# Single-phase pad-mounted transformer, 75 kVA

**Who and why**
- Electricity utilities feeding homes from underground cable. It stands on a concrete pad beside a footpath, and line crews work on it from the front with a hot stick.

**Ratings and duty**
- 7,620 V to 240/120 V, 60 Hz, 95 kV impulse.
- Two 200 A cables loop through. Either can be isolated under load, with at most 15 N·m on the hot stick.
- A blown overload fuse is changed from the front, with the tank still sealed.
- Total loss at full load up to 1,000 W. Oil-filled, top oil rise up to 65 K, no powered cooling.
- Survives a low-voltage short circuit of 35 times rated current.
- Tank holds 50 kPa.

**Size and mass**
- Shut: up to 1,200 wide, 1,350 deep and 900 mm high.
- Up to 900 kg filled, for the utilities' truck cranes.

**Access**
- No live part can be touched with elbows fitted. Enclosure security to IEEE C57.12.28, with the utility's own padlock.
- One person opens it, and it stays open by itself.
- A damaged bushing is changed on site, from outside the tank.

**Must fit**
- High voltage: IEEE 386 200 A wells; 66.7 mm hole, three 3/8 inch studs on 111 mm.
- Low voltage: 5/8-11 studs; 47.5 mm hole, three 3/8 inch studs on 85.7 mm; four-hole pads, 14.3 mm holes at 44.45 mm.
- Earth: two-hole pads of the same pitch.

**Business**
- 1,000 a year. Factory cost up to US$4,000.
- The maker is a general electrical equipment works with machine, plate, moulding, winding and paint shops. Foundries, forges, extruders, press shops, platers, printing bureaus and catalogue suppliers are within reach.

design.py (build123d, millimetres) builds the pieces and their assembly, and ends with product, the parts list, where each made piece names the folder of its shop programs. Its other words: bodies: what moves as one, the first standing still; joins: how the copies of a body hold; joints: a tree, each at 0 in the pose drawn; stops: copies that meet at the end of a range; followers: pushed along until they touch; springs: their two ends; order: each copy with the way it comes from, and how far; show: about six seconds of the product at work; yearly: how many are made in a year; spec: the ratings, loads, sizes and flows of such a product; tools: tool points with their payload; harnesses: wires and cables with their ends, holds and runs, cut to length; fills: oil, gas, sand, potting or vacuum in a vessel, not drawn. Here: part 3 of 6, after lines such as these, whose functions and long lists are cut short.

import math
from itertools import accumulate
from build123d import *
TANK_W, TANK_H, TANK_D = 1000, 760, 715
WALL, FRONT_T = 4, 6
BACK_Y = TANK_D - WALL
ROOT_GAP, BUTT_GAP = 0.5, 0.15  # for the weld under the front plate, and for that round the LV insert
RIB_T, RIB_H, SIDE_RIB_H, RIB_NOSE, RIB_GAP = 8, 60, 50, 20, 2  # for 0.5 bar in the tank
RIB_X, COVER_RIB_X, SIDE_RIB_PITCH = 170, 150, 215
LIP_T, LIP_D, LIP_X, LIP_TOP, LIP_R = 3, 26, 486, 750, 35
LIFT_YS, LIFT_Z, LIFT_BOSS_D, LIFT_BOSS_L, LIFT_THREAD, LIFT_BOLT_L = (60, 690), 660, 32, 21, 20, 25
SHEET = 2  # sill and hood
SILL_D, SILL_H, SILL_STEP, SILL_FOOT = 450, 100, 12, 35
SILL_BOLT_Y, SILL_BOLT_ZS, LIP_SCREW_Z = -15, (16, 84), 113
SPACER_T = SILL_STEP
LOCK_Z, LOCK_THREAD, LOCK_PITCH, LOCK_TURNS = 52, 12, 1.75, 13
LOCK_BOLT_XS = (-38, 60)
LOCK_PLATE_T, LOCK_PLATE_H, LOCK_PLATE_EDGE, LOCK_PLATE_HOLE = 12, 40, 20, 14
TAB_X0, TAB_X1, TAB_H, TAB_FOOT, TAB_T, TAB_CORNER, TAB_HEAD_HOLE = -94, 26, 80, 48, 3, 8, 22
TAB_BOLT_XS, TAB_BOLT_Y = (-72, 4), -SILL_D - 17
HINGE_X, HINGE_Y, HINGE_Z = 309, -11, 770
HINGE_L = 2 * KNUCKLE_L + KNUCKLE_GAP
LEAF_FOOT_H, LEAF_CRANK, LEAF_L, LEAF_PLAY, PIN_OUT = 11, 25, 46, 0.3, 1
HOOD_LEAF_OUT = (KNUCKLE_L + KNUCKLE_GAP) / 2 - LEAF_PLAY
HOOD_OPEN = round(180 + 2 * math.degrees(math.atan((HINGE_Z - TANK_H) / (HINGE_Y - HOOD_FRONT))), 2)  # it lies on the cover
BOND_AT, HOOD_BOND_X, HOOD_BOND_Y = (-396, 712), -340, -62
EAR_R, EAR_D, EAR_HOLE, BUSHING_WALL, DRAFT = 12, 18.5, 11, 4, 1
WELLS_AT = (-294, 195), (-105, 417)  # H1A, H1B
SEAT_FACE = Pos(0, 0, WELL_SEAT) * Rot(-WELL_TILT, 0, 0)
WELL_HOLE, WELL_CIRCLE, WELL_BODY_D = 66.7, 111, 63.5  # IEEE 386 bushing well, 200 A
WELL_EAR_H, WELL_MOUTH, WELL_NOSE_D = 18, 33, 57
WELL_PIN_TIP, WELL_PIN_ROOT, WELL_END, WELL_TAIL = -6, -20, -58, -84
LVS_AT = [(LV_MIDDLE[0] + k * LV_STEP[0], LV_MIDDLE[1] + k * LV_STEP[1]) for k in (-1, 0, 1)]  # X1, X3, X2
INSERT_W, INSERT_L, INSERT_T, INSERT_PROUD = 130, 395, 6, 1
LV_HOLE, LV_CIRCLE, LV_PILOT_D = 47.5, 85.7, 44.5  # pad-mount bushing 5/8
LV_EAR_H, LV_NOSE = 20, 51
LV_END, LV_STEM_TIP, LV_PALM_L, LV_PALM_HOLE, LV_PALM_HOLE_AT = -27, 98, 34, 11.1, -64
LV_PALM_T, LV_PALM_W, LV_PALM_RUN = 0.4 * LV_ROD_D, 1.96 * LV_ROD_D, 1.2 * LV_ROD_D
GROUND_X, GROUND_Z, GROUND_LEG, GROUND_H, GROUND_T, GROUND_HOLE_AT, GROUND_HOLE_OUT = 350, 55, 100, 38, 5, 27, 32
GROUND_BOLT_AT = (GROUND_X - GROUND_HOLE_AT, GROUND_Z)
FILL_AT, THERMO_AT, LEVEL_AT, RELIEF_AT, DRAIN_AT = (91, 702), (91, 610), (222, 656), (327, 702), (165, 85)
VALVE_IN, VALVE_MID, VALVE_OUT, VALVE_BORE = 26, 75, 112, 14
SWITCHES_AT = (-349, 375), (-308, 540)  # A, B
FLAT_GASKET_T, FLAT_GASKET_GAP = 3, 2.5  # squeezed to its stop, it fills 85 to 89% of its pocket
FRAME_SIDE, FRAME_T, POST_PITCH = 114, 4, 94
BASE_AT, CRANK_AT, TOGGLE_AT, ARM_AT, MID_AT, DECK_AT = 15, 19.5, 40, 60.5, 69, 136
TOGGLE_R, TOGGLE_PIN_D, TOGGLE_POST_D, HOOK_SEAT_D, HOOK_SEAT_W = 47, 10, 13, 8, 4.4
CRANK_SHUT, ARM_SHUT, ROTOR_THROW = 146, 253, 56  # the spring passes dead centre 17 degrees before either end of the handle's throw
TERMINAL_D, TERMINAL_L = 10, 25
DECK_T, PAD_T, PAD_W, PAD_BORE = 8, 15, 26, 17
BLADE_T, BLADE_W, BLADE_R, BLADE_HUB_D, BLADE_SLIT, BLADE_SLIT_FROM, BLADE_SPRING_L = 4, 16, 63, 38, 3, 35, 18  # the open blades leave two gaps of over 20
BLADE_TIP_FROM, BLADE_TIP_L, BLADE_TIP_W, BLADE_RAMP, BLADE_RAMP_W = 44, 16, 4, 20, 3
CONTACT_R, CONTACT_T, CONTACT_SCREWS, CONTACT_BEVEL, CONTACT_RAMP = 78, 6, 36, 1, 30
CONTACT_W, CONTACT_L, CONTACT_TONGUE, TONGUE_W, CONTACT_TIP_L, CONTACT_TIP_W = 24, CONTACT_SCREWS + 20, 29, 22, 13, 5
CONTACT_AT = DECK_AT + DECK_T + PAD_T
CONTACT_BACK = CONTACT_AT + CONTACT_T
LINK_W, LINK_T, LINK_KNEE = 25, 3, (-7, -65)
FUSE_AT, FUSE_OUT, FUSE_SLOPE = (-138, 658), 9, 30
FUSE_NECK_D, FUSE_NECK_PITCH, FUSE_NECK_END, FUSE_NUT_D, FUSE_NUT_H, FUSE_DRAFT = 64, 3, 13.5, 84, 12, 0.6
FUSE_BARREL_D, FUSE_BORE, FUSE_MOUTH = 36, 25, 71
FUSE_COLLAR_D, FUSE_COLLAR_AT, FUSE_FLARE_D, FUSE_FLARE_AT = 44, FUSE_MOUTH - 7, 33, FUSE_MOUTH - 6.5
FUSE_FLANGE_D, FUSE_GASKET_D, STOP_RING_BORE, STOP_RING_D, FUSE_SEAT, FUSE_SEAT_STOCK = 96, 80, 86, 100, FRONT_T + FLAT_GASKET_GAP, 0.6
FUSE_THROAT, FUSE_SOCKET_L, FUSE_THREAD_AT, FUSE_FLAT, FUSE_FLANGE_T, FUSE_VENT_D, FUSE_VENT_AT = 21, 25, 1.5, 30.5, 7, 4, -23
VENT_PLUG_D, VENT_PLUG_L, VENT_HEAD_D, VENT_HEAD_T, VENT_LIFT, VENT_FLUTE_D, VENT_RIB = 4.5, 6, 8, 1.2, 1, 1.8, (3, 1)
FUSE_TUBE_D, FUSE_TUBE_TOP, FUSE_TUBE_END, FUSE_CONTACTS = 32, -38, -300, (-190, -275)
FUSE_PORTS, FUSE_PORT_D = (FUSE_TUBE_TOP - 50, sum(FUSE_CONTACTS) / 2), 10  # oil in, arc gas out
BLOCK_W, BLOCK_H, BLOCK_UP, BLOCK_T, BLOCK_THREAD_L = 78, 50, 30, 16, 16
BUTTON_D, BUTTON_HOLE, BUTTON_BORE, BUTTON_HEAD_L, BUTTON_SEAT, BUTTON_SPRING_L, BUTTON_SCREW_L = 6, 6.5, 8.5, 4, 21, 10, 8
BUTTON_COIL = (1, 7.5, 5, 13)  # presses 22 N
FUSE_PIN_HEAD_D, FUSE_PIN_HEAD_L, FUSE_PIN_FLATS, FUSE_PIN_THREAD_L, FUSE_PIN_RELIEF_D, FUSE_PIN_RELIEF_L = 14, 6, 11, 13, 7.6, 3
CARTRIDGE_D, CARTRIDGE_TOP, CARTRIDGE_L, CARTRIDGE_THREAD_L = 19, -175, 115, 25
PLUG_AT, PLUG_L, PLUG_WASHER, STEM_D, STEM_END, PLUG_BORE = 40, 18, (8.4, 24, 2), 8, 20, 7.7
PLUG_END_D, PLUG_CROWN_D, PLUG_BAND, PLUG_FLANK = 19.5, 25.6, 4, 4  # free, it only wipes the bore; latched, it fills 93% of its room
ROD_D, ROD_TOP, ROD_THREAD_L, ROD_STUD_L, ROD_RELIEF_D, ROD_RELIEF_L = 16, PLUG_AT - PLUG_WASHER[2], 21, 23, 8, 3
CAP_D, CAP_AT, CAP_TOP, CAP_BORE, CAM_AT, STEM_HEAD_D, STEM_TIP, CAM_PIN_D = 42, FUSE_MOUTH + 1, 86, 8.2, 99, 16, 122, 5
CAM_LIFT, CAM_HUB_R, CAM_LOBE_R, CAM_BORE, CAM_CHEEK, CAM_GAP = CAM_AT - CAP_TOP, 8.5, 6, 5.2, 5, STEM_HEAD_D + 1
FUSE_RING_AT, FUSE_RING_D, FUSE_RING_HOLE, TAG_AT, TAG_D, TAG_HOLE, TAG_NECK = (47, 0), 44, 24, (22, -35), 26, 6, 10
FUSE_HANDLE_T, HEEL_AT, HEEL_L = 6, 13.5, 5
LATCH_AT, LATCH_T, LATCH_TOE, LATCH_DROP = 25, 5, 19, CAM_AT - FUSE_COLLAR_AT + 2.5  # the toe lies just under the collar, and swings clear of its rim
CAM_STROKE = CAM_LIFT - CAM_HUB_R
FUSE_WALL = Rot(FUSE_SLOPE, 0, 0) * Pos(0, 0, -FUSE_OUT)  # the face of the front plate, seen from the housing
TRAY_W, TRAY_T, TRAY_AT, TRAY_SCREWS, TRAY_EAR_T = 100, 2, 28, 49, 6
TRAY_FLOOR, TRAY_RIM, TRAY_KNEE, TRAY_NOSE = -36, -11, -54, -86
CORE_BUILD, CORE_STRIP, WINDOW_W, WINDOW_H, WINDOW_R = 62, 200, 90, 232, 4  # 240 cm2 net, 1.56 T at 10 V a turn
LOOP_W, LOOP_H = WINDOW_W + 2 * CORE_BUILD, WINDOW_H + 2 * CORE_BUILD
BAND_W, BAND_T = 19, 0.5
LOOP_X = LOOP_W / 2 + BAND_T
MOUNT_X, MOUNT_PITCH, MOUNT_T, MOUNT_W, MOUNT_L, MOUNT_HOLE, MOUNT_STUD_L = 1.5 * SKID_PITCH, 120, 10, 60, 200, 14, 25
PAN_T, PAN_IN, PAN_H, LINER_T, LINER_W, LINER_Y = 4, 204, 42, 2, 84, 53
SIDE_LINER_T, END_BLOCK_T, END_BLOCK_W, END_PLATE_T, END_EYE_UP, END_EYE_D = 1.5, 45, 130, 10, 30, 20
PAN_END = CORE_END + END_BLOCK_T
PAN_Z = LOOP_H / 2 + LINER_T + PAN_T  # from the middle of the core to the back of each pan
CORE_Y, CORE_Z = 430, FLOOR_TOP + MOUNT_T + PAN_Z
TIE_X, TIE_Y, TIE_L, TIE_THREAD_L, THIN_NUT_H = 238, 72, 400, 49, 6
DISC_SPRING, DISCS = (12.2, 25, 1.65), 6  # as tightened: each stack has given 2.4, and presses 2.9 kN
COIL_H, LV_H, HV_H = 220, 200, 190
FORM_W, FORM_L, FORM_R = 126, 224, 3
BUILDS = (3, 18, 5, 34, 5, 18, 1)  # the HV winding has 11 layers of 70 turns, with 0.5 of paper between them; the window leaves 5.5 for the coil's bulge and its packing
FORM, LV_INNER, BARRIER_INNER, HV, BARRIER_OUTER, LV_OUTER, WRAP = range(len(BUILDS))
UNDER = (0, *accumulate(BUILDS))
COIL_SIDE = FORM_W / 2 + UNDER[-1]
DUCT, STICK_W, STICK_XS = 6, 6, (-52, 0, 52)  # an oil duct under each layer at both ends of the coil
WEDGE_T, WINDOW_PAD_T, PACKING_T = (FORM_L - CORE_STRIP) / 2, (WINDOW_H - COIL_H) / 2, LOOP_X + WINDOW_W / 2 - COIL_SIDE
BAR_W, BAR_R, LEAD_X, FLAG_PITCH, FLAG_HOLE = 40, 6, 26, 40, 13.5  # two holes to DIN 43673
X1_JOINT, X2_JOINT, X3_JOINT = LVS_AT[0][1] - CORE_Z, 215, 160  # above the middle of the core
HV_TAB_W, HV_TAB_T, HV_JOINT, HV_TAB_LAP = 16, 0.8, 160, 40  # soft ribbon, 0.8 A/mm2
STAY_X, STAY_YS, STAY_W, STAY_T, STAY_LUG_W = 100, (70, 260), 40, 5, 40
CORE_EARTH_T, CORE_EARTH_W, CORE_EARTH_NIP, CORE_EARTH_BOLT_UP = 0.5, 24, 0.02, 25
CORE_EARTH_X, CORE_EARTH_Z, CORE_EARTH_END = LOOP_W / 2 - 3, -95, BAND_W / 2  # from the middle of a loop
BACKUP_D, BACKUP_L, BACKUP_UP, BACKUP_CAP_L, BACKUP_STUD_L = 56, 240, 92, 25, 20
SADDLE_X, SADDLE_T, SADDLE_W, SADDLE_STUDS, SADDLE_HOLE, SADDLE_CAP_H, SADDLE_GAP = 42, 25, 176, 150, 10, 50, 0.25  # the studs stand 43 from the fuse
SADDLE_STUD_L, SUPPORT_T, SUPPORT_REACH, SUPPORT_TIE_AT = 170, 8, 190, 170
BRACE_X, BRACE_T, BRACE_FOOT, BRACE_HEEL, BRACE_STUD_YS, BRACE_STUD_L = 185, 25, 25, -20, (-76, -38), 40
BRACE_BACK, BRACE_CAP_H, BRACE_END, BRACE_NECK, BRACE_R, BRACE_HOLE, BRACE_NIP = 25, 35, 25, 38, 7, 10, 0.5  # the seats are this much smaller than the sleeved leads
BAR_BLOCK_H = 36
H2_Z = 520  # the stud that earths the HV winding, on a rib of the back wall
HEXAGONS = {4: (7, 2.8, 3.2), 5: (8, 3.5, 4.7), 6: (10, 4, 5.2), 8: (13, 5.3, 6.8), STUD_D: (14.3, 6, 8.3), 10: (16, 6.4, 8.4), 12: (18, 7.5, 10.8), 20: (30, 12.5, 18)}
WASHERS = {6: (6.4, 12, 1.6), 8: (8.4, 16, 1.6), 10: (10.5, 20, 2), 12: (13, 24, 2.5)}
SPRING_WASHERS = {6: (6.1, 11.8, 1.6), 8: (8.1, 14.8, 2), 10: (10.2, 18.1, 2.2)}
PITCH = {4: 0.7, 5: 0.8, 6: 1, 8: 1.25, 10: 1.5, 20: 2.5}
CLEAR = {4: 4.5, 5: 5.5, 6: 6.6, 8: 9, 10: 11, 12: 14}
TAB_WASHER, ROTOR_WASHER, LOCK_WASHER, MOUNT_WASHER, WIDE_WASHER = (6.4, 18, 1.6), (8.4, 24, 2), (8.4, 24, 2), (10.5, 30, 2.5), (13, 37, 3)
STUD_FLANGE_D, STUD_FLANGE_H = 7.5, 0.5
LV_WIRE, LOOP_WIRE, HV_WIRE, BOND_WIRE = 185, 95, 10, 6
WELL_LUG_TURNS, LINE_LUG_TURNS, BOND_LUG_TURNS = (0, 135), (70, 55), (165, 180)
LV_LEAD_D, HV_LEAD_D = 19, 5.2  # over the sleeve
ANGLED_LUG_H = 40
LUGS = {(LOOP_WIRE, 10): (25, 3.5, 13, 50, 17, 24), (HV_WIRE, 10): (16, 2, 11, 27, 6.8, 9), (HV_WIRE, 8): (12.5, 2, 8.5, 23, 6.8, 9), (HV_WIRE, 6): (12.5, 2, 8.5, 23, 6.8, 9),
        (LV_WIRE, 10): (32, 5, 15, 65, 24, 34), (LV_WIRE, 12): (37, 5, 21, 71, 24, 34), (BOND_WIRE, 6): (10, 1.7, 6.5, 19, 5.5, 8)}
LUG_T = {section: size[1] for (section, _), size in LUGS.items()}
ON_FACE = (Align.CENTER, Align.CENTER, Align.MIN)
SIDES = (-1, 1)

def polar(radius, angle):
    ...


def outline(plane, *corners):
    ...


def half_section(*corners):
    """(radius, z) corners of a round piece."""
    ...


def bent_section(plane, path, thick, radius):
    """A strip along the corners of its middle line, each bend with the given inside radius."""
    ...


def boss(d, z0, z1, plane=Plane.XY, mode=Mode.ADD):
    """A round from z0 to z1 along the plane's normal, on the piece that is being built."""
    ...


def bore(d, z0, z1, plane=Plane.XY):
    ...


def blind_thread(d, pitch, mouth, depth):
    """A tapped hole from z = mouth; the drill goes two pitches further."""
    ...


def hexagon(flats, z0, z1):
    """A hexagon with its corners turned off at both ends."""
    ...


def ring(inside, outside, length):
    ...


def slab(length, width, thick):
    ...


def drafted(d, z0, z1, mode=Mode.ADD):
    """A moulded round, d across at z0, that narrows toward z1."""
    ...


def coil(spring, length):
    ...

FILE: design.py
def make_contact_pad():
    with BuildPart() as pad:
        with BuildSketch():
            RectangleRounded(PAD_W, CONTACT_L, 5)
            Circle(PAD_BORE / 2, mode=Mode.SUBTRACT)
            with GridLocations(0, CONTACT_SCREWS, 1, 2):
                Circle(CLEAR[6] / 2, mode=Mode.SUBTRACT)
        extrude(amount=PAD_T)
    return pad.part


def make_loop_link():
    """Joins the load sides of both switches and carries the 200 A of the loop; its knee keeps it away from the open blades."""
    (ax, az), (bx, bz) = SWITCHES_AT
    near, far = (0, 0), (bx - ax, az - bz)
    with BuildPart() as link:
        with BuildSketch():
            with BuildLine():
                FilletPolyline(near, LINK_KNEE, far, radius=LINK_W)
                offset(amount=LINK_W / 2)
            make_face()
            with Locations(near, far):
                Circle(CLEAR[TERMINAL_D] / 2, mode=Mode.SUBTRACT)
        extrude(amount=LINK_T, dir=UP)
    return link.part


# ======================================================================== Bayonet fuse

def ridged(sketch, z0, z1):
    """A plate whose faces are drafted away from a parting at x = 0; they lie at z0 and z1 beside the barrel."""
    reach, slope = FUSE_NUT_D, math.tan(math.radians(FUSE_DRAFT))
    rise, drop = FUSE_BARREL_D / 2 * slope, (reach - FUSE_BARREL_D / 2) * slope
    with BuildPart() as plate:
        extrude(outline(Plane.XZ, (0, z0 - rise), (reach, z0 + drop), (reach, z1 - drop), (0, z1 + rise), (-reach, z1 - drop), (-reach, z0 + drop)), reach, both=True)
        extrude(sketch, reach, both=True, mode=Mode.INTERSECT)
    return plate.part


def fuse_neck():
    """Flange, keyed spigot and thread; the neck between the last two is cored out to a web"""
    discs = [ridged(Circle(FUSE_FLANGE_D / 2), -FUSE_SEAT - FUSE_FLANGE_T, FUSE_SEAT_STOCK - FUSE_SEAT), ridged(Circle(FUSE_NECK_D / 2), -FUSE_SEAT - 1, -FRONT_T / 2),
             ridged(Circle(FUSE_NECK_D / 2), FUSE_THREAD_AT, FUSE_NECK_END)]
    with BuildPart() as neck:
        add(discs)
        with Locations((0, 0, -FRONT_T)):
            Box(BUSHING_WALL, FUSE_NECK_D - 3 * FUSE_NECK_PITCH, 2 * FRONT_T, align=ON_FACE)
        with Locations((FUSE_FLAT, 0, -FRONT_T - 0.5)):
            Box(5, FUSE_NECK_D, 2 * FUSE_NECK_END, align=(Align.MIN, Align.CENTER, Align.MIN), mode=Mode.SUBTRACT)
    return neck.part


def fuse_housing_moulding():
    """A barrel that slopes through the threaded neck. Its flared mouth leads the holder's washer in to the step in the bore, and the latch hooks under its collar."""
    r, end, lean = FUSE_BARREL_D / 2, FUSE_TUBE_TOP - FUSE_SOCKET_L, math.tan(math.radians(FUSE_DRAFT))
    socket_r, throat_r, collar_r = FUSE_TUBE_D / 2 + 0.05, FUSE_THROAT / 2, FUSE_COLLAR_D / 2
    neck, tray_ears = FUSE_WALL * fuse_neck(), ridged(SlotCenterToCenter(TRAY_SCREWS, 10), TRAY_AT - TRAY_EAR_T, TRAY_AT)
    with BuildPart() as housing:
        revolve(half_section((0, FUSE_MOUTH), (collar_r, FUSE_MOUTH), (collar_r, FUSE_COLLAR_AT), (r, FUSE_COLLAR_AT - 0.5), (r, -30), (r + 2, -32), (r + 2, end), (0, end)), Axis.Z)
        add([neck, tray_ears])
        revolve(half_section((0, FUSE_MOUTH), (FUSE_FLARE_D / 2, FUSE_MOUTH), (FUSE_BORE / 2 + (FUSE_FLARE_AT - ROD_TOP) * lean, FUSE_FLARE_AT), (FUSE_BORE / 2, ROD_TOP), (throat_r, ROD_TOP),
                             (throat_r + (ROD_TOP - FUSE_TUBE_TOP) * lean, FUSE_TUBE_TOP), (socket_r, FUSE_TUBE_TOP), (socket_r + FUSE_SOCKET_L * lean, end), (0, end)), Axis.Z, mode=Mode.SUBTRACT)
    return housing.part


def make_fuse_housing():
    moulding = fuse_housing_moulding()
    facing_cut = FUSE_WALL * Pos(0, 0, -FUSE_SEAT) * ring(FUSE_NECK_D, FUSE_FLANGE_D + 2, 2 * FUSE_SEAT_STOCK)
    with BuildPart() as housing:
        add(moulding)
        add(facing_cut, mode=Mode.SUBTRACT)  # the gasket's seat is faced flat, free of draft and flash
        with GridLocations(TRAY_SCREWS, 0, 2, 1):
            bore(CLEAR[4], TRAY_AT - TRAY_EAR_T, TRAY_AT)
        with Locations((0, 0, FUSE_VENT_AT)):
            bore(FUSE_VENT_D, -FUSE_BARREL_D, 0, Plane.XZ)  # vents the bore to the gas space, so that no oil is pushed up it
    return housing.part


def make_vent_plug():
    """Gas passes under its head and along its flutes; a surge of oil folds the head down between the ribs and shuts the vent"""
    with BuildPart() as plug:
        with BuildSketch(Plane.XY.offset(-VENT_PLUG_L)):
            Circle(VENT_PLUG_D / 2)
            with PolarLocations(VENT_PLUG_D / 2, 3, 30):
                Circle(VENT_FLUTE_D / 2, mode=Mode.SUBTRACT)
        extrude(amount=VENT_PLUG_L + VENT_LIFT)
        with BuildSketch():
            with PolarLocations(0, 3, 90):
                Rectangle(*VENT_RIB, align=(Align.MIN, Align.CENTER))
        extrude(amount=VENT_LIFT)
        boss(VENT_HEAD_D, VENT_LIFT, VENT_LIFT + VENT_HEAD_T)
    return plug.part


def make_fuse_gasket():
    return ring(FUSE_NECK_D, FUSE_GASKET_D, FLAT_GASKET_T)


def make_fuse_nut():
    with BuildPart() as nut:
        drafted(FUSE_NUT_D, 0, FUSE_NUT_H)
        chamfer(nut.edges().sort_by(Axis.Z)[-1], 1.5)
        Hole(FUSE_NECK_D / 2)
        with PolarLocations(FUSE_NUT_D / 2 + 1, 8, 22.5):
            drafted(8, FUSE_NUT_H, 4, Mode.SUBTRACT)  # for a hook spanner
    return nut.part


def make_fuse_tube():
    with BuildPart() as tube:
        boss(FUSE_TUBE_D, FUSE_TUBE_END - FUSE_TUBE_TOP, 0)
        Hole(FUSE_BORE / 2)
        with Locations(*[(0, 0, z - FUSE_TUBE_TOP) for z in FUSE_CONTACTS]):
            bore(BUTTON_HOLE, -FUSE_TUBE_D, FUSE_TUBE_D, Plane.YZ)
        with Locations(*[(0, 0, z - FUSE_TUBE_TOP) for z in FUSE_PORTS]):
            bore(FUSE_PORT_D, -FUSE_TUBE_D, FUSE_TUBE_D, Plane.YZ)
    return tube.part


def make_fuse_contact_block():
    with BuildPart() as block:
        with BuildSketch():
            with Locations((0, BLOCK_UP)):
                RectangleRounded(BLOCK_W, BLOCK_H, 10, align=(Align.CENTER, Align.MAX))
            Circle(FUSE_TUBE_D / 2 + 0.05, mode=Mode.SUBTRACT)
        extrude(amount=BLOCK_T / 2, both=True)
        bore(BUTTON_BORE, -BLOCK_W, BLOCK_W, Plane.YZ)
        for side in SIDES:
            bore(10, side * (BLOCK_W / 2 - BLOCK_THREAD_L), side * BLOCK_W, Plane.YZ)
        bore(6, -BLOCK_UP, 0, Plane.XZ)
    return block.part


def make_contact_button():
    length = BUTTON_SEAT - CARTRIDGE_D / 2
    with BuildPart() as button:
        boss(BUTTON_D, -length, -BUTTON_HEAD_L)
        fillet(button.edges().sort_by(Axis.Z)[0], 2)
        boss(BUTTON_BORE - 0.1, -BUTTON_HEAD_L, 0)
    return button.part


def make_fuse_contact_pin():
    """Screwed home in the block, it carries the current; the sprung button opposite presses the cartridge on it."""
    with BuildPart() as pin:
        boss(BUTTON_D, (CARTRIDGE_D - BLOCK_W) / 2, -FUSE_PIN_THREAD_L)
        fillet(pin.edges().sort_by(Axis.Z)[0], 2)
        boss(10, -FUSE_PIN_THREAD_L, -FUSE_PIN_RELIEF_L)
        chamfer(pin.edges().filter_by(GeomType.CIRCLE).group_by(SortBy.RADIUS)[-1].sort_by(Axis.Z)[0], 1)
        boss(FUSE_PIN_RELIEF_D, -FUSE_PIN_RELIEF_L, 0)
        boss(FUSE_PIN_HEAD_D, 0, FUSE_PIN_HEAD_L)
        with Locations(*[(0, side * (FUSE_PIN_FLATS / 2 + 2), 1) for side in SIDES]):
            Box(FUSE_PIN_HEAD_D, 4, FUSE_PIN_HEAD_L, align=ON_FACE, mode=Mode.SUBTRACT)
    return pin.part


def make_button_spring():
    return coil(BUTTON_COIL, BUTTON_SPRING_L)


def make_fuse_cartridge():
    r, ferrule = CARTRIDGE_D / 2, 28
    with BuildPart() as cartridge:
        revolve(half_section((0, 0), (r - 1.5, 0), (r, -3), (r, -ferrule), (r - 0.5, -ferrule - 1), (r - 0.5, ferrule + 1 - CARTRIDGE_L), (r, ferrule - CARTRIDGE_L), (r, 5 - CARTRIDGE_L), (r - 2.5, -CARTRIDGE_L), (0, -CARTRIDGE_L)), Axis.Z)
        bore(10, -CARTRIDGE_THREAD_L, 0)
    return cartridge.part


def make_fuse_rod():
    with BuildPart() as rod:
        boss(10, CARTRIDGE_TOP - ROD_STUD_L, CARTRIDGE_TOP - ROD_RELIEF_L)
        chamfer(rod.edges().sort_by(Axis.Z)[0], 1)
        boss(ROD_RELIEF_D, CARTRIDGE_TOP - ROD_RELIEF_L, CARTRIDGE_TOP)
        boss(ROD_D, CARTRIDGE_TOP, ROD_TOP)
        blind_thread(STEM_D, PITCH[STEM_D], ROD_TOP, -ROD_THREAD_L)
    return rod.part


def make_fuse_seal():
    """At its free size: the cam shortens it by its stroke, which swells its crown against the bore"""
    length, end_r, crown_r = PLUG_L + CAM_STROKE, PLUG_END_D / 2, PLUG_CROWN_D / 2
    low, high = (length - PLUG_BAND) / 2, (length + PLUG_BAND) / 2
    with BuildPart() as plug:
        revolve(half_section((PLUG_BORE / 2, 0), (end_r, 0), (end_r + 0.3, low - PLUG_FLANK), (crown_r - 0.05, low), (crown_r, high), (end_r + 0.3, high + PLUG_FLANK), (end_r, length),
                             (PLUG_BORE / 2, length)), Axis.Z)
    return plug.part


def make_fuse_cap():
    spigot, top = PLUG_AT + PLUG_L - CAP_AT, CAP_TOP - CAP_AT
    with BuildPart() as cap:
        revolve(half_section((0, spigot), (11.5, spigot), (12, spigot + 0.5), (12, 0), (CAP_D / 2, 0), (CAP_D / 2, 5), (15, top), (0, top)), Axis.Z)
        Hole(CAP_BORE / 2)
    return cap.part


def make_fuse_stem():
    with BuildPart() as stem:
        boss(STEM_D, STEM_END - CAM_AT, 0)
        boss(STEM_HEAD_D, -7, STEM_TIP - CAM_AT)
        ends = stem.edges().filter_by(GeomType.CIRCLE).sort_by(Axis.Z)
        chamfer([ends[0], ends[-1]], 1)
        bore(CAM_PIN_D, -STEM_HEAD_D, STEM_HEAD_D, Plane.XZ)
    return stem.part


def fuse_handle_casting():
    thick, gap = FUSE_HANDLE_T, CAM_GAP / 2
    with BuildPart() as handle:
        with BuildSketch():
            with Locations(FUSE_RING_AT):
                Circle(FUSE_RING_D / 2)
                Circle(FUSE_RING_HOLE / 2, mode=Mode.SUBTRACT)
            with Locations(TAG_AT):
                Circle(TAG_D / 2)
                Rectangle(TAG_NECK, -TAG_AT[1] - gap - 1, align=(Align.CENTER, Align.MIN))
                Circle(TAG_HOLE / 2, mode=Mode.SUBTRACT)
        extrude(amount=thick / 2, both=True)
        fillet(handle.faces().filter_by(Plane.XY).edges(), 1.5)
        with BuildSketch(Plane.XZ.offset(gap), Plane.XZ.offset(-gap - CAM_CHEEK)) as cam:
            Polygon((-CAM_HUB_R, -CAM_LIFT), (22, -CAM_LIFT), (34, -thick / 2), (34, thick / 2), (14, thick / 2), (3, CAM_HUB_R), (-CAM_HUB_R, CAM_HUB_R), align=None)
            for corner, radius in ((0, CAM_LOBE_R), (-1, CAM_HUB_R)):
                fillet(cam.vertices().group_by(Axis.X)[0].sort_by(Axis.Y)[corner], radius)
        extrude(amount=CAM_CHEEK)
        with Locations((HEEL_AT, 0, -CAM_LIFT)):
            Box(HEEL_L, CAM_GAP, CAM_LIFT - STEM_HEAD_D / 2, align=ON_FACE)  # the heel meets the cap when latched and the stem when raised
        with BuildSketch(Plane.XZ) as hook:
            back, sole = LATCH_AT + LATCH_T, -LATCH_DROP - LATCH_T
            Polygon((LATCH_AT, 0), (LATCH_AT, -LATCH_DROP), (LATCH_TOE, -LATCH_DROP), (LATCH_TOE, sole), (back, sole), (back, -thick / 2), (back + 3, -thick / 2), (back + 3, 0), align=None)
            fillet(hook.vertices().filter_by(lambda corner: LATCH_TOE + 1 < corner.X < back + 1 and sole + 1 < corner.Y < -1), 1.5)
            fillet(hook.vertices().group_by(Axis.Y)[0], 3)
        extrude(amount=gap, both=True)
    return handle.part


def make_fuse_handle():
    """Hot-stick ring, tag eye and two cams. As it folds down past centre they press the cap on the plug, and its hook goes under the housing's collar."""
    casting = fuse_handle_casting()
    with BuildPart() as handle:
        add(casting)
        bore(CAM_BORE, -CAM_GAP, CAM_GAP, Plane.XZ)
    return handle.part


def make_drip_tray():
    """Level, with the origin on the fuse's axis; its back leans to lie on the housing's ears."""
    half, floor, rim, knee, nose = TRAY_T / 2, TRAY_FLOOR, TRAY_RIM, TRAY_KNEE, TRAY_NOSE
    slope = math.radians(FUSE_SLOPE)
    def back(z):
        return z * math.tan(slope) - half / math.cos(slope), z
    heel, inner, wall, relief = back(floor)[0], TRAY_W / 2 - 2 * TRAY_T, floor + 1.5 * TRAY_T, 1.5 * TRAY_T
    with BuildPart() as tray:
        extrude(bent_section(Plane.YZ, [(nose, rim), (knee, floor), (heel, floor), back(7)], TRAY_T, TRAY_T), inner, both=True)
        for side in SIDES:
            x = side * (TRAY_W / 2 - half)
            extrude(bent_section(Plane.XZ.offset(relief - heel), [(side * (inner - relief), floor), (x, floor), (x, wall + relief)], TRAY_T, TRAY_T), heel - knee - 2 * relief)
            extrude(outline(Plane.YZ.offset(x), (nose, rim), (knee - 2 * TRAY_T, wall), back(wall), back(rim)), half, both=True)
        with BuildSketch(Plane(Rot(90 - FUSE_SLOPE, 0, 0))):
            with Locations((0, 10)):
                SlotCenterToCenter(20, FUSE_BARREL_D + 1, rotation=90)
            with GridLocations(TRAY_SCREWS, 0, 2, 1):
                Circle(CLEAR[4] / 2)
        extrude(amount=2 * TRAY_T, both=True, mode=Mode.SUBTRACT)
    return tray.part


# ======================================================================== Core and coil

def layer_end(layer):
    """From the middle of the coil to the inside of a layer, at the coil's ends."""
    return FORM_L / 2 + UNDER[layer] + layer * DUCT


def coil_layer(layer, height):
    width, length, radius, build = FORM_W + 2 * UNDER[layer], 2 * layer_end(layer), FORM_R + UNDER[layer], BUILDS[layer]
    with BuildPart() as piece:
        with BuildSketch():
            RectangleRounded(width + 2 * build, length + 2 * build, radius + build)
            RectangleRounded(width, length, radius, mode=Mode.SUBTRACT)
        extrude(amount=height / 2, both=True)
    return piece.part


def make_coil_form():
    return coil_layer(FORM, COIL_H)


def make_inner_lv_winding():
    return coil_layer(LV_INNER, LV_H)


def make_inner_lv_collar():
    return coil_layer(LV_INNER, (COIL_H - LV_H) / 2)


def make_inner_barrier():
    return coil_layer(BARRIER_INNER, COIL_H)


def make_hv_winding():
    return coil_layer(HV, HV_H)


def make_hv_collar():
    return coil_layer(HV, (COIL_H - HV_H) / 2)


def make_outer_barrier():
    return coil_layer(BARRIER_OUTER, COIL_H)


def make_outer_lv_winding():
    return coil_layer(LV_OUTER, LV_H)


def make_outer_lv_collar():
    return coil_layer(LV_OUTER, (COIL_H - LV_H) / 2)


def make_coil_wrap():
    return coil_layer(WRAP, COIL_H)


def make_duct_stick():
    return slab(STICK_W, DUCT, COIL_H)

def lead_flag(plane, foot, joint):
    """The upper end of an LV lead bar, with a flag toward the bushings that takes a two-hole lug."""
    half = BAR_W / 2
    with BuildSketch(plane) as shape:
        Polygon((-half, foot), (half, foot), (half, joint - half), (half + FLAG_PITCH, joint - half), (half + FLAG_PITCH, joint + half), (-half, joint + half), align=None)
        fillet(shape.vertices().filter_by(lambda corner: corner.Y > foot + 1), BAR_R)
        with Locations((0, joint), (FLAG_PITCH, joint)):
            Circle(FLAG_HOLE / 2, mode=Mode.SUBTRACT)
    return shape.sketch


def lead_bar(joint):
    """A bar that lies along the end of a winding and rises out of the coil."""
    with BuildPart() as bar:
        extrude(lead_flag(Plane.XZ, -LV_H / 2, joint), -DUCT)
    return bar.part


def make_inner_start_bar():
    return lead_bar(X1_JOINT)


def make_outer_start_bar():
    return lead_bar(X2_JOINT)


def make_outer_finish_bar():
    return lead_bar(X3_JOINT)


def make_inner_finish_bar():
    """Cranked over the HV winding to the neutral joint, where the lug lies between its flag and the outer start bar's."""
    crank = layer_end(LV_OUTER) - layer_end(BARRIER_INNER) - DUCT - LUG_T[LV_WIRE]
    y, knee, neck = DUCT / 2, COIL_H / 2 + 16, X2_JOINT - BAR_W / 2 - BAR_R - 2
    with BuildPart() as bar:
        extrude(bent_section(Plane.YZ, [(y, -LV_H / 2), (y, knee), (y - crank, knee + crank), (y - crank, neck)], DUCT, 1.5 * DUCT), BAR_W / 2, both=True)
        extrude(lead_flag(Plane.XZ.offset(crank), neck, X2_JOINT), -DUCT)
    return bar.part


def make_hv_tab():
    with BuildPart() as tab:
        with BuildSketch(Plane.XZ) as shape:
            with Locations((0, HV_JOINT + HV_TAB_W / 2)):
                Rectangle(HV_TAB_W, HV_JOINT + HV_TAB_W / 2 - HV_H / 2 + HV_TAB_LAP, align=(Align.CENTER, Align.MAX))
            fillet(shape.vertices().group_by(Axis.Y)[-1], BAR_R)
            with Locations((0, HV_JOINT)):
                Circle(CLEAR[6] / 2, mode=Mode.SUBTRACT)
        extrude(amount=-HV_TAB_T)
    return tab.part


# The LV joints on the coil, X1, X3 and X2: the bar's x, the y of the face under the lug, the way that face looks, and the height
FLAGS = [(LEAD_X, -layer_end(LV_INNER), -1, X1_JOINT), (LEAD_X, -layer_end(WRAP), -1, X3_JOINT), (-LEAD_X, DUCT - layer_end(LV_OUTER), 1, X2_JOINT)]
# Where their leads cross the brace, from the middle of the top pan's back
BRACE_SEATS = [(y + side * LUGS[LV_WIRE, 12][4] / 2, z - PAN_Z) for _, y, side, z in FLAGS]
BRACE_LINE = Vector(BRACE_SEATS[0]) - Vector(BRACE_SEATS[1])
BRACE_SPAN, BRACE_SLOPE = BRACE_LINE.length, math.degrees(math.atan2(BRACE_LINE.Y, BRACE_LINE.X))
BRACE_MIDDLE = (Vector(BRACE_SEATS[2]) - Vector(BRACE_SEATS[1])).dot(BRACE_LINE) / BRACE_SPAN
BAR_BLOCK_L = layer_end(LV_INNER) - DUCT - SADDLE_W / 2


def along_brace(run, rise):
    """(y, z) of a place so far along the line from the lowest seat to the highest, and so far above it."""
    return tuple(Vector(BRACE_SEATS[1]) + Vector(run, rise).rotate(Axis.Z, BRACE_SLOPE))[:2]


def brace_half(*back):
    """One side of the parting through the three seats; the corners of its back run from the upper end to the lower."""
    x1, x3, x2 = BRACE_SEATS
    parting = along_brace(-BRACE_END, 0), x3, x2, x1, along_brace(BRACE_SPAN + BRACE_END, 0)
    with BuildPart() as half:
        with BuildSketch(Plane.YZ) as shape:
            Polygon(*parting, *back, align=None)
            fillet([shape.vertices().sort_by_distance(corner)[0] for corner in back], BRACE_R)
            with Locations(*BRACE_SEATS):
                Circle((LV_LEAD_D - BRACE_NIP) / 2, mode=Mode.SUBTRACT)
        extrude(amount=BRACE_T / 2, both=True)
    return half.part


def bus_brace_blank():
    top, neck = along_brace(BRACE_SPAN + BRACE_END, -BRACE_BACK), along_brace(BRACE_SPAN + BRACE_END - BRACE_NECK, -BRACE_BACK)
    toe = neck[0] + neck[1] * math.tan(math.radians(BRACE_SLOPE))
    return brace_half(top, (top[0], BRACE_FOOT), (BRACE_HEEL, BRACE_FOOT), (BRACE_HEEL, 0), (toe, 0), neck, along_brace(-BRACE_END, -BRACE_BACK))


def brace_cap_blank():
    return brace_half(along_brace(BRACE_SPAN + BRACE_END, BRACE_CAP_H), along_brace(-BRACE_END, BRACE_CAP_H))


def cap_bolts():
    """On the cap's back, midway between the seats."""
    return [Pos(0, *along_brace(run, BRACE_CAP_H)) * Rot(BRACE_SLOPE, 0, 0) for run in (BRACE_MIDDLE / 2, (BRACE_MIDDLE + BRACE_SPAN) / 2)]


def make_bus_brace():
    """A cleat on the top pan. Its cap clamps the three LV leads, so that neither a short circuit nor drawing a bushing pulls on the coil's bars"""
    blank = bus_brace_blank()
    with BuildPart() as brace:
        add(blank)
        with Locations(*cap_bolts()):
            bore(CLEAR[8], -BRACE_CAP_H - BRACE_BACK, 0)
        with Locations(*[(0, y) for y in BRACE_STUD_YS]):
            bore(BRACE_HOLE, 0, BRACE_FOOT)
    return brace.part


def make_brace_cap():
    blank = brace_cap_blank()
    with BuildPart() as cap:
        add(blank)
        with Locations(*cap_bolts()):
            bore(CLEAR[8], -BRACE_CAP_H, 0)
    return cap.part


def make_bar_block():
    """Between the fuse's saddle and the X1 bar, just under its flag: it keeps the bar off the top pan in a short circuit"""
    return slab(SADDLE_T, BAR_BLOCK_L, BAR_BLOCK_H)


def make_core_loop():
    with BuildPart() as loop:
        with BuildSketch(Plane.XZ):
            RectangleRounded(LOOP_W, LOOP_H, WINDOW_R + CORE_BUILD)
            RectangleRounded(WINDOW_W, WINDOW_H, WINDOW_R, mode=Mode.SUBTRACT)
            with Locations((CORE_EARTH_X, CORE_EARTH_Z)):
                Rectangle(CORE_EARTH_T - CORE_EARTH_NIP, CORE_EARTH_W, mode=Mode.SUBTRACT)  # where two turns part for the earth strap
        extrude(amount=CORE_STRIP / 2, both=True)
    return loop.part


def make_core_band():
    with BuildPart() as band:
        with BuildSketch(Plane.XZ):
            RectangleRounded(LOOP_W + 2 * BAND_T, LOOP_H + 2 * BAND_T, WINDOW_R + CORE_BUILD + BAND_T)
            RectangleRounded(LOOP_W, LOOP_H, WINDOW_R + CORE_BUILD, mode=Mode.SUBTRACT)
        extrude(amount=BAND_W / 2, both=True)
    return band.part


def make_window_pad():
    return slab(WINDOW_W - 2 * WINDOW_R, CORE_STRIP, WINDOW_PAD_T)


def make_window_packing():
    """Chosen to fill the gap between the coil and a loop's outer leg, which then takes the winding's outward thrust in a short circuit"""
    return slab(PACKING_T, CORE_STRIP, COIL_H)


def make_core_wedge():
    return slab(FORM_W - 2 * FORM_R, WEDGE_T, COIL_H)


def make_coil_block():
    """Between a pan's edge and the coil: it takes the short-circuit thrust."""
    return slab(2 * COIL_SIDE, WEDGE_T, PAN_Z - PAN_H - COIL_H / 2)


def make_pan_liner():
    return slab(2 * LOOP_W - 2 * CORE_BUILD, LINER_W, LINER_T)


def make_side_liner():
    """Keeps the edges of the core's turns off the pan's leg"""
    return slab(2 * LOOP_W - CORE_BUILD / 2, SIDE_LINER_T, PAN_H - 2 * PAN_T)


def make_end_block():
    """Planed to fit between a loop and the pans' end plates. It stands on the bottom pan, between two tie bolts, and ends short of the top pan"""
    return slab(END_BLOCK_T, END_BLOCK_W, LOOP_H)


def core_pan(length):
    leg = (PAN_IN + PAN_T) / 2
    with BuildPart() as pan:
        extrude(bent_section(Plane.YZ, [(-leg, PAN_H), (-leg, PAN_T / 2), (leg, PAN_T / 2), (leg, PAN_H)], PAN_T, PAN_T), length / 2, both=True)
        with GridLocations(2 * TIE_X, 2 * TIE_Y, 2, 2):
            Hole(CLEAR[12] / 2)
    return pan.part


def make_top_pan():
    return core_pan(2 * PAN_END)


def make_bottom_pan():
    blank = core_pan(2 * MOUNT_X + 50)
    with BuildPart() as pan:
        add(blank)
        with GridLocations(2 * MOUNT_X, MOUNT_PITCH, 2, 2):
            Hole(MOUNT_HOLE / 2)
        for side in SIDES:
            with Locations((side * TIE_X, 0, CORE_EARTH_BOLT_UP)):
                bore(CLEAR[10], 0, side * PAN_IN, Plane.XZ)
    return pan.part


def make_pan_stop():
    """Welded across the bottom pan, behind an end block"""
    with BuildPart() as stop:
        with BuildSketch(Plane.YZ) as shape:
            Rectangle(PAN_IN - 2 * ROOT_GAP, PAN_H - PAN_T, align=(Align.CENTER, Align.MIN))
            chamfer(shape.vertices().group_by(Axis.Y)[0], PAN_T + 1)
        extrude(amount=END_PLATE_T)
    return stop.part


def make_lifting_plate():
    """It closes an end of the top pan, and its eye takes the sling that lowers core and coil into the tank"""
    half, head = PAN_IN / 2 + 2 * PAN_T, END_EYE_UP + END_EYE_D
    with BuildPart() as plate:
        with BuildSketch(Plane.YZ) as shape:
            Polygon((-half, -PAN_H), (half, -PAN_H), (half, PAN_T), (head, PAN_T), (END_EYE_D, head), (-END_EYE_D, head), (-head, PAN_T), (-half, PAN_T), align=None)
            fillet(shape.vertices().filter_by(lambda corner: corner.Y > 0), 2 * PAN_T)
            with Locations((0, END_EYE_UP)):
                Circle(END_EYE_D / 2, mode=Mode.SUBTRACT)
        extrude(amount=END_PLATE_T)
    return plate.part


def make_core_mount():
    return slab(MOUNT_W, MOUNT_L, MOUNT_T)


def make_stay_lug():
    return slab(MOUNT_W, STAY_LUG_W, RIB_T)


def make_core_stay():
    pitch = STAY_YS[1] - STAY_YS[0]
    with BuildPart() as stay:
        with BuildSketch():
            RectangleRounded(STAY_W, pitch + 36, 6)
            with GridLocations(0, pitch, 1, 2):
                SlotOverall(16, 12.5, rotation=90, mode=Mode.SUBTRACT)
        extrude(amount=STAY_T)
    return stay.part


def make_core_earth_strap():
    """Earths a loop once: its tail lies between two turns, where the band nips it, and its flag is bolted to the bottom pan. The origin is the loop's"""
    half, face = CORE_EARTH_W / 2, PAN_IN / 2 + PAN_T
    bolt_x, bolt_z, y = TIE_X - LOOP_X, CORE_EARTH_BOLT_UP - PAN_Z, -face - CORE_EARTH_T / 2
    with BuildPart() as strap:
        extrude(bent_section(Plane.XY.offset(CORE_EARTH_Z), [(CORE_EARTH_X, CORE_EARTH_END), (CORE_EARTH_X, y), (bolt_x, y)], CORE_EARTH_T, 2), half, both=True)
        with BuildSketch(Plane.XZ.offset(face)):
            with Locations((bolt_x, bolt_z)):
                Rectangle(CORE_EARTH_W, CORE_EARTH_Z + half - bolt_z, align=(Align.CENTER, Align.MIN))
                Circle(half)
                Circle(CLEAR[10] / 2, mode=Mode.SUBTRACT)
        extrude(amount=CORE_EARTH_T)
    return strap.part


def make_backup_fuse():
    with BuildPart() as fuse:
        boss(BACKUP_D, BACKUP_CAP_L - BACKUP_L / 2, BACKUP_L / 2 - BACKUP_CAP_L)
        boss(BACKUP_D - 3, -BACKUP_L / 2, BACKUP_L / 2)
        ends = fuse.edges().filter_by(GeomType.CIRCLE).sort_by(Axis.Z)
        fillet([ends[0], ends[-1]], 5)
        boss(8, -BACKUP_L / 2 - BACKUP_STUD_L, BACKUP_L / 2 + BACKUP_STUD_L)
    return fuse.part


def saddle(height):
    """Half of the clamp round the backup fuse, whose axis is x."""
    with BuildPart() as block:
        with BuildSketch(Plane.YZ):
            with Locations((0, SADDLE_GAP)):
                Rectangle(SADDLE_W, height - SADDLE_GAP, align=(Align.CENTER, Align.MIN))
            Circle(BACKUP_D / 2, mode=Mode.SUBTRACT)
        extrude(amount=SADDLE_T / 2, both=True)
        with GridLocations(0, SADDLE_STUDS, 1, 2):
            Hole(SADDLE_HOLE / 2)
    return block.part


def make_fuse_saddle():
    return saddle(BACKUP_UP)


def make_saddle_cap():
    return saddle(SADDLE_CAP_H)


def make_lead_support():
    """An HV lead is tied to its end, well away from earthed steel"""
    with BuildPart() as support:
        with BuildSketch():
            with Locations((0, -SADDLE_W / 2)):
                Rectangle(SADDLE_T, SADDLE_W / 2 + SUPPORT_REACH, align=(Align.CENTER, Align.MIN))
        extrude(amount=SUPPORT_T)
        with GridLocations(0, SADDLE_STUDS, 1, 2):
            Hole(SADDLE_HOLE / 2)
    return support.part


# ======================================================================== Standard parts

def shank(d, length):
    return half_section((0, 0), (d / 2, 0), (d / 2, 0.6 - length), (d / 2 - 0.6, -length), (0, -length))


def key_socket(flats, top):
    with BuildSketch(Plane.XY.offset(top)) as shape:
        RegularPolygon(flats / 2, 6, major_radius=False)
    return shape.sketch


def make_hex_bolt(d, length):
    head = hexagon(HEXAGONS[d][0], 0, HEXAGONS[d][1])
    with BuildPart() as bolt:
        add(head)
        revolve(shank(d, length), Axis.Z)
    return bolt.part


def make_cap_screw(d, length):
    head, key = {4: (7, 3), 5: (8.5, 4), 6: (10, 5), 10: (16, 8)}[d]
    with BuildPart() as screw:
        boss(head, 0, d)
        chamfer(screw.edges().sort_by(Axis.Z)[-1], d / 10)
        revolve(shank(d, length), Axis.Z)
        extrude(key_socket(key, d), -0.55 * d, mode=Mode.SUBTRACT)
    return screw.part


def dome(d, height):
    with BuildSketch(Plane.XZ) as shape:
        with BuildLine():
            Polyline((0, height), (0, 0), (d / 2, 0))
            TangentArc((0, height), (d / 2, 0), tangent=(1, 0))
        make_face()
    return shape.sketch


def make_button_screw(d, length):
    head, height, key = {5: (9.5, 2.75, 3), 8: (14, 4.4, 5)}[d]
    with BuildPart() as screw:
        revolve(dome(head, height), Axis.Z)
        revolve(shank(d, length), Axis.Z)
        extrude(key_socket(key, height), -0.6 * height, mode=Mode.SUBTRACT)
    return screw.part


def make_set_screw(d, length):
    with BuildPart() as screw:
        revolve(shank(d, length), Axis.Z)
        extrude(key_socket(d / 2, 0), -0.4 * length, mode=Mode.SUBTRACT)
    return screw.part


def make_carriage_bolt(d, length):
    head, height, neck = {6: (16, 3.5, 4), 8: (20, 4.5, 5)}[d]
    with BuildPart() as bolt:
        revolve(dome(head, height), Axis.Z)
        Box(d, d, neck, align=(Align.CENTER, Align.CENTER, Align.MAX))
        revolve(shank(d, length), Axis.Z)
    return bolt.part


def make_nut(d, height=None):
    blank = hexagon(HEXAGONS[d][0], 0, height or HEXAGONS[d][2])
    with BuildPart() as nut:
        add(blank)
        Hole(d / 2)
    return nut.part


def make_lock_nut(d):
    flats, _, height = HEXAGONS[d]
    blank = hexagon(flats, 0, height)
    with BuildPart() as nut:
        add(blank)
        with Locations((0, 0, height)):
            Cone(0.47 * flats, 0.4 * flats, 1.8, align=ON_FACE)  # the collar round the nylon ring
        Hole(d / 2)
    return nut.part


def make_flange_nut(d):
    flats, flange, edge = {6: (10, 14.2, 1.1), 8: (13, 17.9, 1.2)}[d]
    blank = hexagon(flats, 0, d)
    with BuildPart() as nut:
        add(blank)
        revolve(half_section((0, 0), (flange / 2, 0), (flange / 2, edge), (flats / 2 - 0.5, 2 * edge), (0, 2 * edge)), Axis.Z)
        Hole(d / 2)
    return nut.part


def make_washer(d):
    return ring(*WASHERS[d])


def make_spring_washer(d):
    return ring(*SPRING_WASHERS[d])


def make_weld_stud(d, length, flange=0, flange_h=STUD_FLANGE_H):
    with BuildPart() as stud:
        boss(d, 0, length)
        chamfer(stud.edges().sort_by(Axis.Z)[-1], 0.7)
        if flange:
            boss(flange, 0, flange_h)
    return stud.part


def make_spring_pin(d, length):
    with BuildPart() as pin:
        boss(d, -length / 2, length / 2)
        chamfer(pin.edges().filter_by(GeomType.CIRCLE), 0.5)
        Hole(d / 2 - 1)
        Box(0.6, d, length, align=(Align.CENTER, Align.MAX, Align.CENTER), mode=Mode.SUBTRACT)
    return pin.part


def make_o_ring():
    with BuildPart() as seal:
        Torus((11 + 1.8) / 2, 1.8 / 2)
    return seal.part


def lug_palm(width, flat, stud, holes=1):
    with BuildSketch() as shape:
        with Locations(((1 - holes) * FLAG_PITCH, 0)):
            Circle(width / 2)
            Rectangle(flat + (holes - 1) * FLAG_PITCH, width, align=(Align.MIN, Align.CENTER))
        with Locations(*[(-k * FLAG_PITCH, 0) for k in range(holes)]):
            Circle(WASHERS[stud][0] / 2, mode=Mode.SUBTRACT)
    return shape.sketch


def make_angled_lug(section, stud):
    """As crimped. The palm lies on z = 0 round the stud; the wire leaves along +z beside it, so that the lug passes the well's hole."""
    width, thick, flat, _, tube, barrel = LUGS[section, stud]
    with BuildPart() as lug:
        extrude(lug_palm(width, flat + thick, stud), thick)
        for z, wide, deep in ((thick, width - 1, thick), (ANGLED_LUG_H - barrel, tube, tube)):
            with BuildSketch(Plane.XY.offset(z)):
                with Locations((flat + deep / 2, 0)):
                    RectangleRounded(deep, wide, 0.45 * deep)
        loft()
        with Locations((flat + tube / 2, 0)):
            boss(tube - 0.1, ANGLED_LUG_H - barrel, ANGLED_LUG_H)
    return lug.part


def make_cable_lug(section, stud, holes=1):
    """As crimped. The palm lies on z = 0 round the stud; the wire leaves along +x."""
    width, thick, flat, reach, tube, barrel = LUGS[section, stud]
    with BuildPart() as lug:
        extrude(lug_palm(width, flat, stud, holes), thick)
        for x, wide, high in ((flat, width, thick), (reach - barrel, tube, tube)):
            with BuildSketch(Plane.YZ.offset(x)):
                with Locations((0, high / 2)):
                    RectangleRounded(wide, high, 0.45 * high)
        loft()
        with Locations((0, 0, tube / 2)):
            boss(tube - 0.1, reach - barrel, reach, Plane.YZ)
    return lug.part


# ======================================================================== Places

def facing(x, y, z, way, across=None):
    """A frame at a point whose z points the given way."""
    return Plane((x, y, z), across or ((0, 1, 0) if way[0] else (1, 0, 0)), way).location


def on_plate(place, out=0):
    return facing(place[0], -out, place[1], FRONT)


def along(z):
    return Pos(0, 0, z)


UP, DOWN, FRONT, BACK, LEFT, RIGHT = (0, 0, 1), (0, 0, -1), (0, -1, 0), (0, 1, 0), (-1, 0, 0), (1, 0, 0)
FLIP = Rot(180, 0, 0)
HINGE = Pos(0, HINGE_Y, HINGE_Z)
HOOD = HINGE * Rot(-HOOD_OPEN, 0, 0) * HINGE.inverse()
HINGE_PINS = [facing(side * HINGE_X - HINGE_L / 2 - PIN_OUT, HINGE_Y, HINGE_Z, RIGHT, DOWN) for side in SIDES]
HOOD_LEAVES = [HOOD * HINGE * Pos(side * (HINGE_X + HOOD_LEAF_OUT), 0) for side in SIDES]
LIFTS = [facing(side * TANK_W / 2, y, LIFT_Z, (side, 0, 0)) for side in SIDES for y in LIFT_YS]
SILL_BOLTS = [facing(side * TANK_W / 2, SILL_BOLT_Y, z, (side, 0, 0)) for side in SIDES for z in SILL_BOLT_ZS]
SILL_GRIP = SHEET + SPACER_T + LIP_T
LIP_SCREWS = [facing(side * (LIP_X + SHEET), SILL_BOLT_Y, LIP_SCREW_Z, (side, 0, 0)) for side in SIDES]
LOCK_BOLTS = [on_plate((x, LOCK_Z), SILL_D) for x in LOCK_BOLT_XS]
LOCK_GRIP = SHEET + LOCK_PLATE_T
LOCK = HOOD * on_plate((0, LOCK_Z), SILL_D + TAB_T)
TAB_BOLTS = [HOOD * Pos(x, TAB_BOLT_Y, SILL_H) for x in TAB_BOLT_XS]
BOND_STUD = on_plate(BOND_AT)
HOOD_STUD = HOOD * facing(HOOD_BOND_X, HOOD_BOND_Y, TANK_H - SHEET, DOWN)
H2_STUD = facing(RIB_T / 2 - RIB_X, BACK_Y - RIB_H / 2, H2_Z, RIGHT)
WELLS = [on_plate(place) * SEAT_FACE for place in WELLS_AT]
WELL_STUDS = [well * ear for well in WELLS for ear in PolarLocations(WELL_CIRCLE / 2, 3, -90)]
LVS = [on_plate(place, INSERT_PROUD) for place in LVS_AT]
LV_STUDS = [lv * ear for lv in LVS for ear in PolarLocations(LV_CIRCLE / 2, 3, -90)]
EARS = [stud * along(WELL_EAR_H) for stud in WELL_STUDS] + [stud * along(LV_EAR_H) for stud in LV_STUDS]
GROUND_BOLT = on_plate(GROUND_BOLT_AT, GROUND_LEG)
THERMO, LEVEL, RELIEF, DRAIN = (on_plate(place) for place in (THERMO_AT, LEVEL_AT, RELIEF_AT, DRAIN_AT))
DRAIN_STEM = DRAIN * along(VALVE_MID) * Rot(-90, 0, 0)

SWITCHES = [facing(x, 0, z, BACK) for x, z in SWITCHES_AT]
POSTS = [switch * corner for switch in SWITCHES for corner in GridLocations(POST_PITCH, POST_PITCH, 2, 2)]
CONTACTS = [switch * side for switch in SWITCHES for side in PolarLocations(CONTACT_R, 2)]  # line side, load side
CONTACT_FIXINGS = [contact * Pos(0, side * CONTACT_SCREWS / 2) for contact in CONTACTS for side in SIDES]
BLADE_TIPS = [switch * end * Pos(0, -BLADE_W / 2) * face for switch in SWITCHES for face in (along(CONTACT_AT) * Rot(0, 180, 0), along(CONTACT_BACK))
              for end in PolarLocations(BLADE_TIP_FROM + BLADE_TIP_L / 2, 2)]
CRANK_HOOK, ARM_HOOK = (Vector(*polar(TOGGLE_R, angle), TOGGLE_AT) for angle in (CRANK_SHUT, ARM_SHUT))
TOGGLE = Plane(CRANK_HOOK, Vector(UP).cross(ARM_HOOK - CRANK_HOOK), ARM_HOOK - CRANK_HOOK).location

FUSE = on_plate(FUSE_AT, FUSE_OUT) * Rot(-FUSE_SLOPE, 0, 0)
FUSE_BLOCKS = [FUSE * along(z) for z in FUSE_CONTACTS]
TRAY_EARS = [FUSE * Pos(side * TRAY_SCREWS / 2, 0, TRAY_AT) * Rot(0, 0, 30) for side in SIDES]
BUTTONS, CONTACT_PINS = ([block * Rot(0, side * 90, 0) for block in FUSE_BLOCKS] for side in SIDES)

CORE = Pos(0, CORE_Y, CORE_Z)
PAN_TOP = CORE * along(PAN_Z)
MOUNT_STUDS = [CORE * along(-PAN_Z) * corner for corner in GridLocations(2 * MOUNT_X, MOUNT_PITCH, 2, 2)]
TIE_HEADS = [CORE * along(-PAN_Z) * corner * FLIP for corner in GridLocations(2 * TIE_X, 2 * TIE_Y, 2, 2)]
TIE_SEATS = [PAN_TOP * corner for corner in GridLocations(2 * TIE_X, 2 * TIE_Y, 2, 2)]
TIE_NUTS = [seat * along(DISCS * DISC_SPRING[2] + WIDE_WASHER[2]) for seat in TIE_SEATS]
CORE_SIDES = [CORE * Rot(0, 0, 90 - 90 * side) for side in SIDES]
LOOPS = [side * Pos(LOOP_X, 0) for side in CORE_SIDES]
CORE_EARTHS = [side * facing(TIE_X, -PAN_IN / 2 - PAN_T, CORE_EARTH_BOLT_UP - PAN_Z, FRONT) for side in CORE_SIDES]
STAY_STUDS = [PAN_TOP * Pos(STAY_X, y) for y in STAY_YS]
MOUNT_SEATS = [stud * along(PAN_T) for stud in MOUNT_STUDS] + [stud * along(STAY_T) for stud in STAY_STUDS]
BACKUP = PAN_TOP * along(BACKUP_UP)
SADDLE_RODS = [PAN_TOP * corner for corner in GridLocations(2 * SADDLE_X, SADDLE_STUDS, 2, 2)]
SADDLE_SEATS = [rod * along(BACKUP_UP + SADDLE_CAP_H + SUPPORT_T) for rod in SADDLE_RODS]
SUPPORTS = [BACKUP * Pos(side * SADDLE_X, 0, SADDLE_CAP_H) * Rot(0, 0, 90 - 90 * side) for side in SIDES]
BRACE = PAN_TOP * Pos(BRACE_X, 0)
BRACE_STUDS = [BRACE * Pos(0, y) for y in BRACE_STUD_YS]
CAP_BOLTS = [BRACE * bolt for bolt in cap_bolts()]
CAP_NUTS = [bolt * along(-BRACE_CAP_H - BRACE_BACK) * FLIP for bolt in CAP_BOLTS]
H1_TAB, H2_TAB = CORE * Pos(LEAD_X, layer_end(HV) + BUILDS[HV]), CORE * Pos(-LEAD_X, layer_end(HV) - HV_TAB_T)

# Cable lugs: z is the stud's axis, x the way the wire leaves, or at the wells the side on which it leaves along z
FLAG_LUGS = [CORE * facing(x + FLAG_PITCH, y, z, (0, side, 0)) for x, y, side, z in FLAGS]
STEM_LUGS = [lv * facing(LV_PALM_T / 2, 0, LV_PALM_HOLE_AT, RIGHT, DOWN) for lv in LVS]
WELL_LUGS = [well * along(WELL_END) * FLIP * Rot(0, 0, turn) for well, turn in zip(WELLS, WELL_LUG_TURNS)]
